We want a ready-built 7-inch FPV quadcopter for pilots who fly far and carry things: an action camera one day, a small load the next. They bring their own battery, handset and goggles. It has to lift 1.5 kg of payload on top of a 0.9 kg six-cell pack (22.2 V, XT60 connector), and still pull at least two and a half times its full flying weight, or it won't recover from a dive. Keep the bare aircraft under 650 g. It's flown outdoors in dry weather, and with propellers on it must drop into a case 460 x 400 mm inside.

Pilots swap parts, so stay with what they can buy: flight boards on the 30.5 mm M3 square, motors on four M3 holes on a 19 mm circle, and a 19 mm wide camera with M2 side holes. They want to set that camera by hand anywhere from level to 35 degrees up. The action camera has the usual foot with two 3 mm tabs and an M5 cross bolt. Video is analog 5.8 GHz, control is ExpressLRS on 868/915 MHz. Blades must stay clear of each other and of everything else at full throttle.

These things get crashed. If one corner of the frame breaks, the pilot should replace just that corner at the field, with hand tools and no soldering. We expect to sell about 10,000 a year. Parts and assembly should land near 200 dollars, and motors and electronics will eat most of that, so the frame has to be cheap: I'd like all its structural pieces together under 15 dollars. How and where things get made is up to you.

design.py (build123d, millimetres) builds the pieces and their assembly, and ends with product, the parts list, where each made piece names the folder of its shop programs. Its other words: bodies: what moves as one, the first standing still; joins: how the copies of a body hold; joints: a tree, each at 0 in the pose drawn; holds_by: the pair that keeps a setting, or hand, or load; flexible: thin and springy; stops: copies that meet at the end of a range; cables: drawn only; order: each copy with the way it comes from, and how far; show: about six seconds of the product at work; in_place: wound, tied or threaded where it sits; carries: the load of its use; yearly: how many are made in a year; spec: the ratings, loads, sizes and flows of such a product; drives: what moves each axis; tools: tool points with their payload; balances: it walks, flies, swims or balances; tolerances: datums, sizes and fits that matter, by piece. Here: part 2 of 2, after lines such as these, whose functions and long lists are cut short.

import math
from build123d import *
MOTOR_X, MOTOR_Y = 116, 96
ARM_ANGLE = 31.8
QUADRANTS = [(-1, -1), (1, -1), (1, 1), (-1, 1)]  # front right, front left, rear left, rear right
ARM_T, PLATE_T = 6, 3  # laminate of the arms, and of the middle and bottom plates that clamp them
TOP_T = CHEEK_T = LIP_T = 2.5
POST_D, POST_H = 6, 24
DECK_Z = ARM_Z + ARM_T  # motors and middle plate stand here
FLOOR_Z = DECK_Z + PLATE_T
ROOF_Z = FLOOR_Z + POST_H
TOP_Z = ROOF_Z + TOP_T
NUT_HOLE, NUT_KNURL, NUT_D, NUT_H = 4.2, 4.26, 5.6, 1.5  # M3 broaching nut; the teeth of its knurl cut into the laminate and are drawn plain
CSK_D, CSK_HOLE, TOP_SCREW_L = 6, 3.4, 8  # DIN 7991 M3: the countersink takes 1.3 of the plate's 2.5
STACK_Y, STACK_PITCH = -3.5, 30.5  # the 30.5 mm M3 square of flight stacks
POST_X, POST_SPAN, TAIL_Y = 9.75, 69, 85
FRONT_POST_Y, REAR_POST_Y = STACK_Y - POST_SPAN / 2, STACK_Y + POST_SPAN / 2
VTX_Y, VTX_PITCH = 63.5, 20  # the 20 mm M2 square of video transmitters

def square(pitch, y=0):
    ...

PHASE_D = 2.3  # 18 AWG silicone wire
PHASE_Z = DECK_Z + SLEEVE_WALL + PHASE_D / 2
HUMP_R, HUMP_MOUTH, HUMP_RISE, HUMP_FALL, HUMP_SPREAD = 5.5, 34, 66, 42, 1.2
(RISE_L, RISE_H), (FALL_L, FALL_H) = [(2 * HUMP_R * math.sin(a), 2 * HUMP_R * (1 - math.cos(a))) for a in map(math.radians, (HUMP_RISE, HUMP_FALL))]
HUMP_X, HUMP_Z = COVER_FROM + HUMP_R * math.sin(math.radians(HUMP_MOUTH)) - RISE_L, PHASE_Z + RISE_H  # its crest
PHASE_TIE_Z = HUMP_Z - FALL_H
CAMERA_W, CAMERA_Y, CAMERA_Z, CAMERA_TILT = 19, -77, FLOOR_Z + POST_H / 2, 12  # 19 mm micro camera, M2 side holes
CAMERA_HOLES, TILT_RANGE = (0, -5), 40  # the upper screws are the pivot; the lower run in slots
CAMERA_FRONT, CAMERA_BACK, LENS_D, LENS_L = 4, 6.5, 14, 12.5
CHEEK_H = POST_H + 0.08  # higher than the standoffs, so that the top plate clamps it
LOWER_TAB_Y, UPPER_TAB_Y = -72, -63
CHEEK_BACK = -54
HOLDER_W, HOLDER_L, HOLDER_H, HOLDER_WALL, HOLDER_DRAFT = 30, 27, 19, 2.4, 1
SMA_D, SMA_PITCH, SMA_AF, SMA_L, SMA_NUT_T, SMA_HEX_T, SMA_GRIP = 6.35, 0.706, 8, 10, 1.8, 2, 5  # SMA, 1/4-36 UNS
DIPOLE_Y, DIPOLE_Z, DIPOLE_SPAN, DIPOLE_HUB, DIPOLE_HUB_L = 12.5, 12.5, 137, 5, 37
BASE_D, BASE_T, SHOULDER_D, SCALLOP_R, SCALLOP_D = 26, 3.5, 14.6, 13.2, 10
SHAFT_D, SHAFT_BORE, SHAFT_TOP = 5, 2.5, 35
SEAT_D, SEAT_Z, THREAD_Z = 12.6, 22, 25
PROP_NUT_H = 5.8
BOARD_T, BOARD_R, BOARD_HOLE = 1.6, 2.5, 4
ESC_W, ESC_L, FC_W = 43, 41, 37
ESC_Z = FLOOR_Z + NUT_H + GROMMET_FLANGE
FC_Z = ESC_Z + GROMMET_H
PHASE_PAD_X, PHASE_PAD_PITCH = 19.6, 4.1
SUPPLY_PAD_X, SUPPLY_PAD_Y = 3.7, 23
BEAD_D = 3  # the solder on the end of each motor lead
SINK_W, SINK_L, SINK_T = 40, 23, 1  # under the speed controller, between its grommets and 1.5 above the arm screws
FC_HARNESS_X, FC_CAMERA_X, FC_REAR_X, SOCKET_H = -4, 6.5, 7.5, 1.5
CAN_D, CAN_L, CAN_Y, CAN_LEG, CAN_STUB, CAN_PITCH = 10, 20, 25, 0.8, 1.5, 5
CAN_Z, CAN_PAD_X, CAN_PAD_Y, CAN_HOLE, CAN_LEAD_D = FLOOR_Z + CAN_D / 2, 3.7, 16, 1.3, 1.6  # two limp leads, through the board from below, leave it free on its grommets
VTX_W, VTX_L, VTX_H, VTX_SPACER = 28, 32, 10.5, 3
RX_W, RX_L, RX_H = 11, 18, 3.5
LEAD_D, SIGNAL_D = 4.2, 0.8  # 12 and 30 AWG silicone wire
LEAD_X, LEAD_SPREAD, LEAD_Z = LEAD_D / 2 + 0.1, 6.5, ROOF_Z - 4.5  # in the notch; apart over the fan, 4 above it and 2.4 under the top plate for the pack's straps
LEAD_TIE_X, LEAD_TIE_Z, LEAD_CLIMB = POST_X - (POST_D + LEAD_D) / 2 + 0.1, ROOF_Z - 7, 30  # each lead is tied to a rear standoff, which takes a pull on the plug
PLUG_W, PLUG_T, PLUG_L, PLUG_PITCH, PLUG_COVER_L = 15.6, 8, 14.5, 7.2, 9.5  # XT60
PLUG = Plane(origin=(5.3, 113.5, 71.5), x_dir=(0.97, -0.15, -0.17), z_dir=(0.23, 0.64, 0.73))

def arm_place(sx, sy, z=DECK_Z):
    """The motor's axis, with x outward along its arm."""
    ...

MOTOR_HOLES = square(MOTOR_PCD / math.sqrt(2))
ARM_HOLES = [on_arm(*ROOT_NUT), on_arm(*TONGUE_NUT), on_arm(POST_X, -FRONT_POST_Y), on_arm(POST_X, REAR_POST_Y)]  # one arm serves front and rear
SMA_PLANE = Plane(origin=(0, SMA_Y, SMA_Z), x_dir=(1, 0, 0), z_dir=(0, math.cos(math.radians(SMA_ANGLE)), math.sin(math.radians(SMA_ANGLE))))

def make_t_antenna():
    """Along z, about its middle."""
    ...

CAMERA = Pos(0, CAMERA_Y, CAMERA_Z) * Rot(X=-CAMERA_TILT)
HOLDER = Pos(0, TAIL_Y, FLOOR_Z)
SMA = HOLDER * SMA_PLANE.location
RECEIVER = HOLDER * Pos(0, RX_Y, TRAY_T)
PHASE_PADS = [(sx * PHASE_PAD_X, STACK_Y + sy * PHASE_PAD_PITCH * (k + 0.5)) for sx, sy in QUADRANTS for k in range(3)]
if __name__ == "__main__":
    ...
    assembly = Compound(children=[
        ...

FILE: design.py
        HOLDER * Pos(0, DIPOLE_Y, DIPOLE_Z) * Rot(Y=90) * make_t_antenna(),  # T antenna-1
    ])


# ---------------------------------------------------------------- cables
def cable(d, finish, points, last="frame"):
    """points: (place, heading); the last one lies on the body named."""
    bodies = ["frame"] * (len(points) - 1) + [last]
    return {"d": d, "finish": finish, "through": [[body, list(Vector(p)), list(Vector(way).normalized())] for body, (p, way) in zip(bodies, points)]}


def heading(angle, climb=0):
    return Vector(math.cos(math.radians(angle)), math.sin(math.radians(angle)), climb)


def phase_lead(sx, sy, k):
    """One of a motor's three leads (k: -1, 0, 1): along the arm, over the hump, round the stack screw and out to its pad. Laid out for the rear left and mirrored."""
    side, arm, inward = k * (PHASE_D + 0.05), arm_place(1, 1, 0), 180 + ARM_ANGLE
    flank = (1 + HUMP_SPREAD) / 2
    points = [((arm * Pos(x, side * spread, z)).position, heading(inward, math.tan(math.radians(slope)))) for x, spread, z, slope in [
        (-10.4, 1, DECK_Z + 2.8, -24), (-17, 1, PHASE_Z, 0), (HUMP_X + RISE_L, 1, PHASE_Z, 0), (HUMP_X + RISE_L / 2, 1, HUMP_Z - RISE_H / 2, HUMP_RISE),
        (HUMP_X, HUMP_SPREAD, HUMP_Z, 0), (HUMP_X - FALL_L / 2, flank, HUMP_Z - FALL_H / 2, -HUMP_FALL), (HUMP_X - FALL_L, 1, PHASE_TIE_Z, 0)]]
    over, bend, stack = ESC_Z + BOARD_T + 2.5, 3.05 * PHASE_D, sy * STACK_Y
    rear, front = [(20.6, 34.8, 3.1, 226, 0.3), (16.6, 29.3, 5.6, 235, 0.45), (10.2, 19.6, 8.6, 238, 0)], [(17, 33.9, 4.2, 218, 0.5), (10.3, 26.6, 8.5, 243, 0.15)]
    points += [(Vector(x, y, FLOOR_Z + z) + heading(angle - 90) * side, heading(angle, climb)) for x, y, z, angle, climb in (rear if sy > 0 else front)]
    x, pad = 8.2 - side, PHASE_PAD_PITCH * (1.5 - k) - 0.7
    points += [((x, stack + pad + bend, over), heading(270)), ((x + bend, stack + pad, over - 0.35), heading(0, -0.08)), ((PHASE_PAD_X, stack + pad, over - 0.6), heading(0, -0.12))]
    flip = lambda v: Vector(sx * Vector(v).X, sy * Vector(v).Y, Vector(v).Z)
    return cable(PHASE_D, "black silicone", [(flip(p), flip(way)) for p, way in points])


def solder_bead(x, y):
    out = Vector(math.copysign(BEAD_D / 2, x), 0, 0)
    return cable(BEAD_D, "tin", [(Vector(x, y, ESC_Z + BOARD_T + BEAD_D / 2 + 0.2) + out * k, out) for k in (-0.8, 1.2)])


def battery_lead(side, finish):
    end, x = PLUG.from_local_coords((side * PLUG_PITCH / 2, 0, PLUG_COVER_L - 3)), side * LEAD_X
    return cable(LEAD_D, finish, [((side * SUPPLY_PAD_X, STACK_Y + SUPPLY_PAD_Y, ESC_Z + BOARD_T + LEAD_D / 2), (side * 0.1, 1, 1)), ((side * LEAD_TIE_X, REAR_POST_Y, LEAD_TIE_Z), (0, 1, math.tan(math.radians(LEAD_CLIMB)))),
                                  ((side * 5.2, 41, LEAD_Z), (side * 0.1, 1, 0)), ((side * LEAD_SPREAD, VTX_Y - 4, LEAD_Z), (0, 1, 0)), ((side * 2.9, 77, LEAD_Z + 0.3), (-side * 0.18, 1, 0.2)),
                                  ((x, 85.5, ROOF_Z + 0.7), (0, 1, 1)), ((x + 0.6, 97, 55.3), (0.15, 0.65, 0.77)), (end - PLUG.z_dir * 8, PLUG.z_dir), (end, PLUG.z_dir)])


def capacitor_lead(side, finish):
    return cable(CAN_LEAD_D, finish, [((side * CAN_PITCH / 2, CAN_Y - 0.5, CAN_Z), (0, -1, -1.1)), ((side * 3.1, STACK_Y + SUPPLY_PAD_Y - 1, ESC_Z - 2.6), (side * 0.1, -1, 0)),
                                      ((side * CAN_PAD_X, STACK_Y + CAN_PAD_Y, ESC_Z - CAN_LEAD_D / 2), (0, -1, 0.4))])


def harness_wire(k, finish):
    x, y, low, high = k - 3.5, STACK_Y - ESC_L / 2, ESC_Z + BOARD_T + SOCKET_H, FC_Z + BOARD_T + SOCKET_H
    return cable(SIGNAL_D, finish, [((x, y + 1, low), (0, -1, 0)), ((x, y - 2, low), (0, -1, 0)), ((x + FC_HARNESS_X / 2, y - 6, (low + high) / 2), (FC_HARNESS_X, 0, 7)),
                               ((x + FC_HARNESS_X, y - 2, high), (0, 1, 0)), ((x + FC_HARNESS_X, STACK_Y - FC_W / 2 + 1, high), (0, 1, 0))])


def loom(colours, points, last="frame"):
    """Wires side by side at the 1 mm pitch of JST SH sockets."""
    beside = lambda way, k: Vector(way[1], -way[0]).normalized() * (k - (len(colours) - 1) / 2)
    return [cable(SIGNAL_D, colour + " silicone", [(Vector(p) + beside(way, k), way) for p, way in points], last) for k, colour in enumerate(colours)]


def rear_loom(side, colours, tail):
    z = FC_Z + BOARD_T + SOCKET_H
    return loom(colours, [((side * FC_REAR_X, STACK_Y + FC_W / 2 - 1, z), (0, 1, 0)), ((side * FC_REAR_X, STACK_Y + FC_W / 2 + 1, z), (0, 1, 0)), ((side * 15.2, REAR_POST_Y, z - 3.5), (0, 1, -0.6)), *tail])


# Rails, all from a six-cell pack (22.2 V, 25.2 V full, bought apart) on the XT60 plug, which is also the isolator; there is no fuse or switch:
#   battery, 124 A in bursts of 3 s: two 12 AWG leads to the speed controller, with the 1000 uF capacitor across its pads. The flight controller reads the shunt
#     and eases the throttle to keep the mean at the plug's 60 A; hovering with pack and payload takes about 32 A
#   motors, 16 A each lasting and 31 A at peak: one bridge of the speed controller each, by three 18 AWG leads; back-EMF in place of encoders, braking by the bridge
#   battery, 0.7 A of the 1 A that a JST SH contact bears: eight-wire harness (battery, ground, current, a spare, four throttle lines) to the flight controller
#   video transmitter, battery, 0.6 A: four wires (supply, ground, video, control); coaxial pigtail to the video antenna
#   5 V, 2 A, from the flight controller: camera (three wires, 0.15 A) and, through a diode, receiver (four wires, 4.7 V, 0.1 A; coaxial lead to the T antenna)
#   3.3 V on each board: processors and the inertial sensor. The handset disarms, and loss of its link stops the motors.
CABLES = [
    *[phase_lead(sx, sy, k) for sx, sy in QUADRANTS for k in (-1, 0, 1)], *[solder_bead(*pad) for pad in PHASE_PADS],
    *[lead(side, colour + " silicone") for lead in (battery_lead, capacitor_lead) for side, colour in ((-1, "red"), (1, "black"))],
    *[harness_wire(k, colour + " silicone") for k, colour in enumerate(("red", "black", "yellow", "green", "white", "white", "white", "white"))],
    *loom(("yellow", "black", "red"), [((FC_CAMERA_X, STACK_Y - FC_W / 2 + 1, FC_Z + BOARD_T + SOCKET_H), (0, -1, 0)), ((4, FRONT_POST_Y, FLOOR_Z + 18), (-0.25, -1, 0)), ((-2, -53, FLOOR_Z + 11), (0, -1, -0.3)),
                                       ((CAMERA * Pos(0, CAMERA_BACK, 2)).position, (0, -1, 0.2))], last="camera"),
    *rear_loom(-1, ("green", "yellow", "black", "red"), [((-9, VTX_Y - VTX_L / 2, FLOOR_Z + VTX_SPACER + 3), (0.2, 1, 0))]),
    *rear_loom(1, ("white", "yellow", "black", "red"), [((10.8, 42.5, FLOOR_Z + 3), (-0.8, 1, -0.6)), ((5.5, 49.5, FLOOR_Z + 1), (-0.7, 1, 0)), ((0, VTX_Y, FLOOR_Z + 1), (0, 1, 0)),
                                                        ((0, VTX_Y + VTX_L / 2, FLOOR_Z + 1), (0, 1, 0)), ((RECEIVER * Pos(0, -RX_L / 2, RX_H / 2)).position, (0, 1, 0))]),
    cable(1.8, "brown plastic", [((2.5, VTX_Y + VTX_L / 2, FLOOR_Z + VTX_SPACER + 3), (0, 1, 0)), ((2.5, TAIL_Y + DIPOLE_Y, FLOOR_Z + 7), (0, 1, 0)),
                                 ((SMA * Pos(Z=-HOLDER_WALL - 11)).position, SMA_PLANE.z_dir), ((SMA * Pos(Z=-HOLDER_WALL - 7)).position, SMA_PLANE.z_dir)]),
    cable(1.2, "black plastic", [((RECEIVER * Pos(-4.5, 4, RX_H + 0.6)).position, (0, 1, 0)), ((HOLDER * Pos(-2.25, DIPOLE_Y + 8.5, 9.1)).position, (4.5, 0, 6.8)),
                                 ((HOLDER * Pos(0, DIPOLE_Y + 4.3, DIPOLE_Z)).position, (0, -1, 0)), ((HOLDER * Pos(0, DIPOLE_Y + DIPOLE_HUB / 2, DIPOLE_Z)).position, (0, -1, 0))]),
]


# ---------------------------------------------------------------- product
def copies(name, *numbers):
    return [f"{name}-{n}" for n in numbers]


def upto(name, count):
    return copies(name, *range(1, count + 1))


def share(name, each, motor):
    """The copies of a piece that belong to motor 1 to 4."""
    return copies(name, *range((motor - 1) * each + 1, motor * each + 1))


def propeller(motor):
    return f"Propeller {'CCW' if motor % 2 else 'CW'}-{(motor + 1) // 2}"


def put(names, way=None, travel=30):
    return {"put": [names] if isinstance(names, str) else names, **({"from": list(way), "travel": travel} if way else {})}


def thread(male, d, pitch, start, end):
    return {"male": male, "d": d, "pitch": pitch, "from": list(start), "to": list(end)}


def plate(folder, finish="black plastic"):
    return {"folder": folder, "material": "phenolic laminate", "finish": finish}


ABOVE, BELOW = (0, 0, 1), (0, 0, -1)
ROTOR_NAMES = ["front right", "front left", "rear left", "rear right"]
MOTOR_UNIT = "brushless outrunner motor 2812, 1150 KV, shaft 5, dynamically balanced, with three 18 AWG leads"
MOTOR_PARTS = ["Motor base", "Motor stator", "Motor winding", "Motor shaft", "Bell cap", "Rotor flux ring"]
CAMERA_UNIT, PLUG_UNIT = "FPV camera 19 x 19, low light, 1200 TVL, 5 V 0.15 A", "XT60H battery plug with cover, 60 A"

product = {
    "name": "7-inch FPV quadcopter",
    "yearly": 10000,
    "pieces": {
        "Middle plate": plate("middle_plate"), "Bottom plate": plate("bottom_plate"), "Top plate": plate("top_plate", "dark grey plastic"),
        "Front lip plate": plate("front_lip"), "Rear lip plate": plate("rear_lip"), "Arm": plate("arm"), "Camera plate": plate("camera_plate"),
        "Action camera mount": {"folder": "camera_mount", "material": "PETG", "finish": "#303034 plastic"},  # printed, and left with its layer lines
        "Tail antenna holder": {"folder": "tail_holder", "material": "TPU", "finish": "black plastic"},
        "Arm guard": {"folder": "arm_guard", "material": "TPU", "finish": "black plastic"},
        "Wire cover": {"folder": "wire_cover", "material": "PVC", "finish": "black plastic"},
        "Speed controller": {"folder": "speed_controller", "material": "FR4", "finish": "black plastic"},
        "Flight controller": {"folder": "flight_controller", "material": "FR4", "finish": "black plastic"},
        "Heat sink": {"bought": f"aluminium plate {SINK_W} x {SINK_L} x {SINK_T}, anodised, cut to size", "material": "aluminium", "finish": "black anodised", "grams": 2.5},
        "Motor base": {"bought": MOTOR_UNIT, "material": "aluminium", "finish": "black anodised", "grams": 8.5,  # with its two bearings
                       "threads": [thread(False, 3, 0.5, (x, y, 0), (x, y, BASE_T)) for x, y in MOTOR_HOLES]},
        "Motor stator": {"bought": MOTOR_UNIT, "material": "electrical steel", "finish": "dark grey paint", "grams": 17},
        "Motor winding": {"bought": MOTOR_UNIT, "material": "copper", "finish": "#7a3526 paint", "grams": 10},  # turns of enamelled wire, drawn as solid coils
        "Motor shaft": {"bought": MOTOR_UNIT, "material": "stainless steel", "finish": "stainless steel", "grams": 3.8, "threads": [thread(True, SHAFT_D, 0.8, (0, 0, THREAD_Z), (0, 0, SHAFT_TOP))]},
        "Bell cap": {"bought": MOTOR_UNIT, "material": "aluminium", "finish": "black anodised", "grams": 3.2},
        "Rotor flux ring": {"bought": MOTOR_UNIT, "material": "steel", "finish": "black paint", "grams": 19.5},
        **{f"Propeller {hand}": {"bought": f"propeller 7 x 3.7 x 3 {hand}, polycarbonate, bore 5, balanced", "material": "PC", "finish": "#6b6a64 plastic", "grams": 7.5} for hand in ("CCW", "CW")},
        "Standoff": {"bought": f"aluminium round spacer M3 x {POST_H}, threaded through, outside 6", "material": "aluminium", "finish": "black anodised", "grams": 1.5, "threads": [thread(False, 3, 0.5, (0, 0, 0), (0, 0, POST_H))]},
        "Propeller lock nut": {"bought": "flanged nylon-insert lock nut M5, low", "material": "aluminium", "finish": "black anodised", "grams": 0.7, "threads": [thread(False, 5, 0.8, (0, 0, 0), (0, 0, PROP_NUT_H))]},
        "Press nut": {"bought": "broaching press nut M3 for laminate, knurled, hole 4.2", "material": "steel", "finish": "zinc steel", "grams": 0.3,
                      "threads": [thread(False, 3, 0.5, (0, 0, NUT_H), (0, 0, -NUT_H))]},
        "Stack nut": {"bought": "ISO10511 M3"},
        **{f"{name} with thread lock": {"bought": size, "finish": finish} for name, size, finish in [
            ("Lip screw", "ISO7380 M3x12", "blackened steel"), ("Motor screw", "ISO7380 M3x12", "blackened steel"), ("Arm screw", "ISO7380 M3x14", "zinc steel"),
            ("Standoff screw", "ISO7380 M3x25", "zinc steel"), ("Stack screw", "ISO7380 M3x25", "zinc steel"), ("Transmitter screw", "ISO4762 M2x10", "blackened steel")]},
        "Top screw with thread lock": {"bought": "countersunk socket screw DIN 7991 M3 x 8", "material": "steel", "finish": "zinc steel", "grams": 0.45,
                                       "threads": [thread(True, 3, 0.5, (0, 0, 1.5 - CSK_D / 2), (0, 0, -TOP_SCREW_L))]},
        "Mount screw with nylon patch": {"bought": "ISO4762 M3x10", "finish": "blackened steel"},
        "Camera screw with nylon patch": {"bought": "ISO4762 M2x6", "finish": "blackened steel"},
        "Grommet": {"bought": "silicone damping grommet M3 for a 4 mm hole", "material": "silicone", "finish": "black rubber", "grams": 0.15},
        "Transmitter spacer": {"bought": "round spacer M2 x 3, bore 2.2, outside 4, nylon", "material": "nylon", "finish": "black plastic", "grams": 0.03},
        "Guard spacer": {"bought": "round spacer M3 x 3, bore 3.2, outside 4.5, aluminium", "material": "aluminium", "finish": "black anodised", "grams": 0.06},
        **{name: {"bought": "cable tie 2.5 x 100, nylon, 80 N", "material": "pa66", "finish": "black plastic", "grams": 0.2, "flexible": True} for name in ("Cable tie", "Battery lead tie")},
        "Lead sleeve": {"bought": "heat-shrink tube 6 mm, adhesive lined", "material": "polyolefin", "finish": "black rubber", "grams": 0.1, "flexible": True},
        "Capacitor": {"bought": "electrolytic capacitor 1000 uF 35 V, low ESR", "material": "aluminium", "finish": "black plastic", "grams": 2.8},
        "Battery plug": {"bought": PLUG_UNIT, "material": "nylon", "finish": "#d9982b plastic", "grams": 3.3},
        "Plug cover": {"bought": PLUG_UNIT, "material": "nylon", "finish": "#3d3d3b plastic", "grams": 0.7},
        "Camera": {"bought": CAMERA_UNIT, "material": "ABS", "finish": "black plastic", "grams": 8,
                   "threads": [thread(False, 2, 0.4, (x * CAMERA_W / 2, 0, z), (x * (CAMERA_W / 2 - 4), 0, z)) for x in (-1, 1) for z in CAMERA_HOLES]},
        "Camera lens": {"bought": CAMERA_UNIT, "material": "glass", "finish": "#35305a plastic", "grams": 0.05},
        "Video transmitter": {"bought": "analog video transmitter 5.8 GHz 2.5 W with heat sink and fan, 7 to 36 V 0.6 A", "material": "aluminium", "finish": "#a3202e paint", "grams": 18,
                              "threads": [thread(False, 2, 0.4, (x, y, 0), (x, y, 5)) for x, y in square(VTX_PITCH)]},
        "Radio receiver": {"bought": "ExpressLRS receiver 915/868 MHz in heat-shrink, 5 V 0.1 A", "material": "FR4", "finish": "dark grey plastic", "grams": 1.2},
        "Antenna socket": {"bought": "SMA bulkhead socket with MMCX pigtail", "material": "brass", "finish": "brass", "grams": 2.5, "threads": [thread(True, SMA_D, SMA_PITCH, (0, 0, 0), (0, 0, SMA_L))]},
        "Antenna socket nut": {"bought": "SMA panel nut 1/4-36", "material": "brass", "finish": "brass", "grams": 0.4, "threads": [thread(False, SMA_D, SMA_PITCH, (0, 0, 0), (0, 0, SMA_NUT_T))]},
        "Video antenna": {"bought": "video antenna 5.8 GHz, SMA", "material": "ABS", "finish": "black plastic", "grams": 5, "threads": [thread(False, SMA_D, SMA_PITCH, (0, 0, 0), (0, 0, SMA_GRIP))]},
        "T antenna": {"bought": "T dipole antenna 915 MHz with coaxial lead", "material": "nylon", "finish": "black plastic", "grams": 3},
    },
    "bodies": {
        "frame": ["Middle plate-1"],
        **{f"{name} rotor": [*[f"{piece}-{n}" for piece in ("Motor shaft", "Bell cap", "Rotor flux ring", "Propeller lock nut")], propeller(n)] for n, name in enumerate(ROTOR_NAMES, 1)},
        "camera": ["Camera-1", "Camera lens-1", *upto("Camera screw with nylon patch", 4)],
    },
    "joins": [
        *[[nut, "Middle plate-1", "press"] for nut in upto("Press nut", 12)],
        *[join for n in range(1, 5) for join in [
            *[[spacer, f"Arm guard-{n}", "press"] for spacer in share("Guard spacer", 4, n)],
            [f"Wire cover-{n}", f"Arm-{n}", "glue"], [f"Lead sleeve-{n}", f"Arm-{n}", "glue"],  # one strip of double-sided tape holds leads, sleeve and cover
            [f"Cable tie-{n}", f"Arm-{n}", "tie"]]],
        ["Capacitor-1", "Middle plate-1", "glue"],  # a bead of silicone, which can be cut
        ["Heat sink-1", "Speed controller-1", "glue"],  # it conducts heat and insulates
        ["Battery lead tie-1", "Standoff-5", "tie"], ["Battery lead tie-2", "Standoff-6", "tie"],
        *[[held, "Tail antenna holder-1", "press"] for held in ("Standoff-7", "Standoff-8", "T antenna-1")], ["Radio receiver-1", "Tail antenna holder-1", "clamp"],
    ],

    "joints": [
        *[{"name": name, "type": "hinge", "on": "frame", "moves": f"{name} rotor", "at": [sx * MOTOR_X, sy * MOTOR_Y, DECK_Z], "axis": [0, 0, 1]} for name, (sx, sy) in zip(ROTOR_NAMES, QUADRANTS)],
        {"name": "camera tilt", "type": "hinge", "on": "frame", "moves": "camera", "at": [0, CAMERA_Y, CAMERA_Z], "axis": [-1, 0, 0], "range": [-CAMERA_TILT, TILT_RANGE - CAMERA_TILT],
         "holds_by": ["Camera screw with nylon patch-1", "Camera plate-1"]},  # all four screws clamp, two on each plate
    ],
    "stops": [{"joint": "camera tilt", "at": end - CAMERA_TILT, "between": ["Camera screw with nylon patch-3", "Camera plate-1"]} for end in (0, TILT_RANGE)],
    # 0.0083 N m/A: 16 A lasting, 31 A at peak; 1150 rpm/V on 22.2 V
    "drives": [{"joint": name, "by": [f"Motor stator-{n}", f"Rotor flux ring-{n}"], "rated": 0.13, "peak": 0.26, "speed": 153000} for n, name in enumerate(ROTOR_NAMES, 1)],
    "tools": [{"on": "Top plate-1", "at": [0, 0, TOP_Z], "payload_kg": 1.5}],
    "balances": True,
    "cables": CABLES,
    "order": [  # the frame is built upside down on a jig whose pins stand in the standoff holes, until the arm screws are tight
        put("Middle plate-1"), put(upto("Press nut", 12), ABOVE, 10), put(upto("Stack screw with thread lock", 4), BELOW),
        *[put(name, BELOW, 15) for name in upto("Arm", 4)], put("Bottom plate-1", BELOW, 15), put(upto("Arm screw with thread lock", 8), BELOW),
        put(upto("Standoff screw with thread lock", 4), BELOW), put(copies("Standoff", 3, 4, 5, 6), ABOVE),  # each standoff is spun on to its screw, in a collet
        put(["Front lip plate-1", "Rear lip plate-1"], BELOW, 15), put(upto("Lip screw with thread lock", 4), BELOW), put(copies("Standoff", 1, 2, 7, 8), ABOVE),
        *[step for n in range(1, 5) for step in [
            {"group": f"guard {n}", "steps": [put(f"Arm guard-{n}"), put(share("Guard spacer", 4, n), BELOW, 10)]}, put(f"@guard {n}", BELOW, 15),
            put([f"{part}-{n}" for part in MOTOR_PARTS], ABOVE), put(share("Motor screw with thread lock", 4, n), BELOW)]],
        put(upto("Lead sleeve", 4), ABOVE),  # shrunk on each motor's leads beforehand
        {"group": "tail", "steps": [put("Tail antenna holder-1"), {"put": ["Antenna socket-1"], "path": [list(SMA_PLANE.z_dir * -SMA_L), [0, 0, -30]]}, put("Antenna socket nut-1", SMA_PLANE.z_dir, 15),
                                    put("Radio receiver-1", ABOVE), put("T antenna-1", (1, 0, 0), 100)]}, put("@tail", ABOVE),  # the T antenna's lead is plugged in on the bench
        put(upto("Transmitter spacer", 4), ABOVE), put("Video transmitter-1", ABOVE), put(upto("Transmitter screw with thread lock", 4), BELOW),
        {"group": "power board", "steps": [put("Speed controller-1"), put("Heat sink-1", BELOW, 10), put(copies("Grommet", 1, 2, 3, 4), ABOVE, 10)]}, put("@power board", ABOVE),
        put("Capacitor-1", ABOVE),  # its leads are soldered to the board on the bench
        put(["Battery plug-1", "Plug cover-1"], ABOVE),  # battery and motor leads are soldered now, while the board lies open
        put(upto("Wire cover", 4), ABOVE), {"put": upto("Cable tie", 4) + upto("Battery lead tie", 2), "in_place": "tied"},
        {"group": "control board", "steps": [put("Flight controller-1"), put(copies("Grommet", 5, 6, 7, 8), ABOVE, 10)]}, put("@control board", ABOVE), put(upto("Stack nut", 4), ABOVE, 15),
        {"group": "nose", "steps": [put(["Camera-1", "Camera lens-1"]), put("Camera plate-1", (-1, 0, 0), 10), put("Camera plate-2", (1, 0, 0), 10),
                                    put(copies("Camera screw with nylon patch", 1, 3), (-1, 0, 0), 10), put(copies("Camera screw with nylon patch", 2, 4), (1, 0, 0), 10)]}, put("@nose", ABOVE, 35),
        put("Top plate-1", ABOVE, 10), put(upto("Top screw with thread lock", 4), ABOVE, 15), put("Action camera mount-1", ABOVE), put(upto("Mount screw with nylon patch", 4), ABOVE),
        put("Video antenna-1", SMA_PLANE.z_dir, 15), put([propeller(n) for n in range(1, 5)], ABOVE), put(upto("Propeller lock nut", 4), ABOVE, 15),
    ],
    "show": [
        {"move": {"camera tilt": TILT_RANGE - CAMERA_TILT}, "seconds": 0.8}, {"move": {"camera tilt": -CAMERA_TILT}, "seconds": 0.8},
        {"move": {"camera tilt": 0, **{name: 360 * sx * sy for name, (sx, sy) in zip(ROTOR_NAMES, QUADRANTS)}}, "seconds": 1.4},
        {"move": {name: 2520 * sx * sy for name, (sx, sy) in zip(ROTOR_NAMES, QUADRANTS)}, "seconds": 3, "steady": True},
    ],
    "carries": [{"on": ["Top plate-1"], "newtons": 24}],  # the rated 1.5 kg and a pack of 0.9
    "tolerances": {
        "Camera plate": {"general": "ISO 2768-fH", "datums": [[CHEEK_BACK - 5, 0, CHEEK_T / 2]], "features": [{"at": [LOWER_TAB_Y - 2, CHEEK_H, CHEEK_T / 2], "place": 0.03}]},
        "Arm": {"general": "ISO 2768-mK", "features": [{"at": [x, y, ARM_T / 2], "size": "H10", "position": 0.1} for x, y in ARM_HOLES]},
    },
    "spec": {"grams": 625, "volts": 22.2, "use": "outdoor", "mates": [["Middle plate-1", "holes 30.5"], ["Arm-1", "PCD 19"]],
             "loads": [{"on": base, "newtons": 21, "way": [0, 0, 1]} for base in upto("Motor base", 4)]},  # full thrust
}
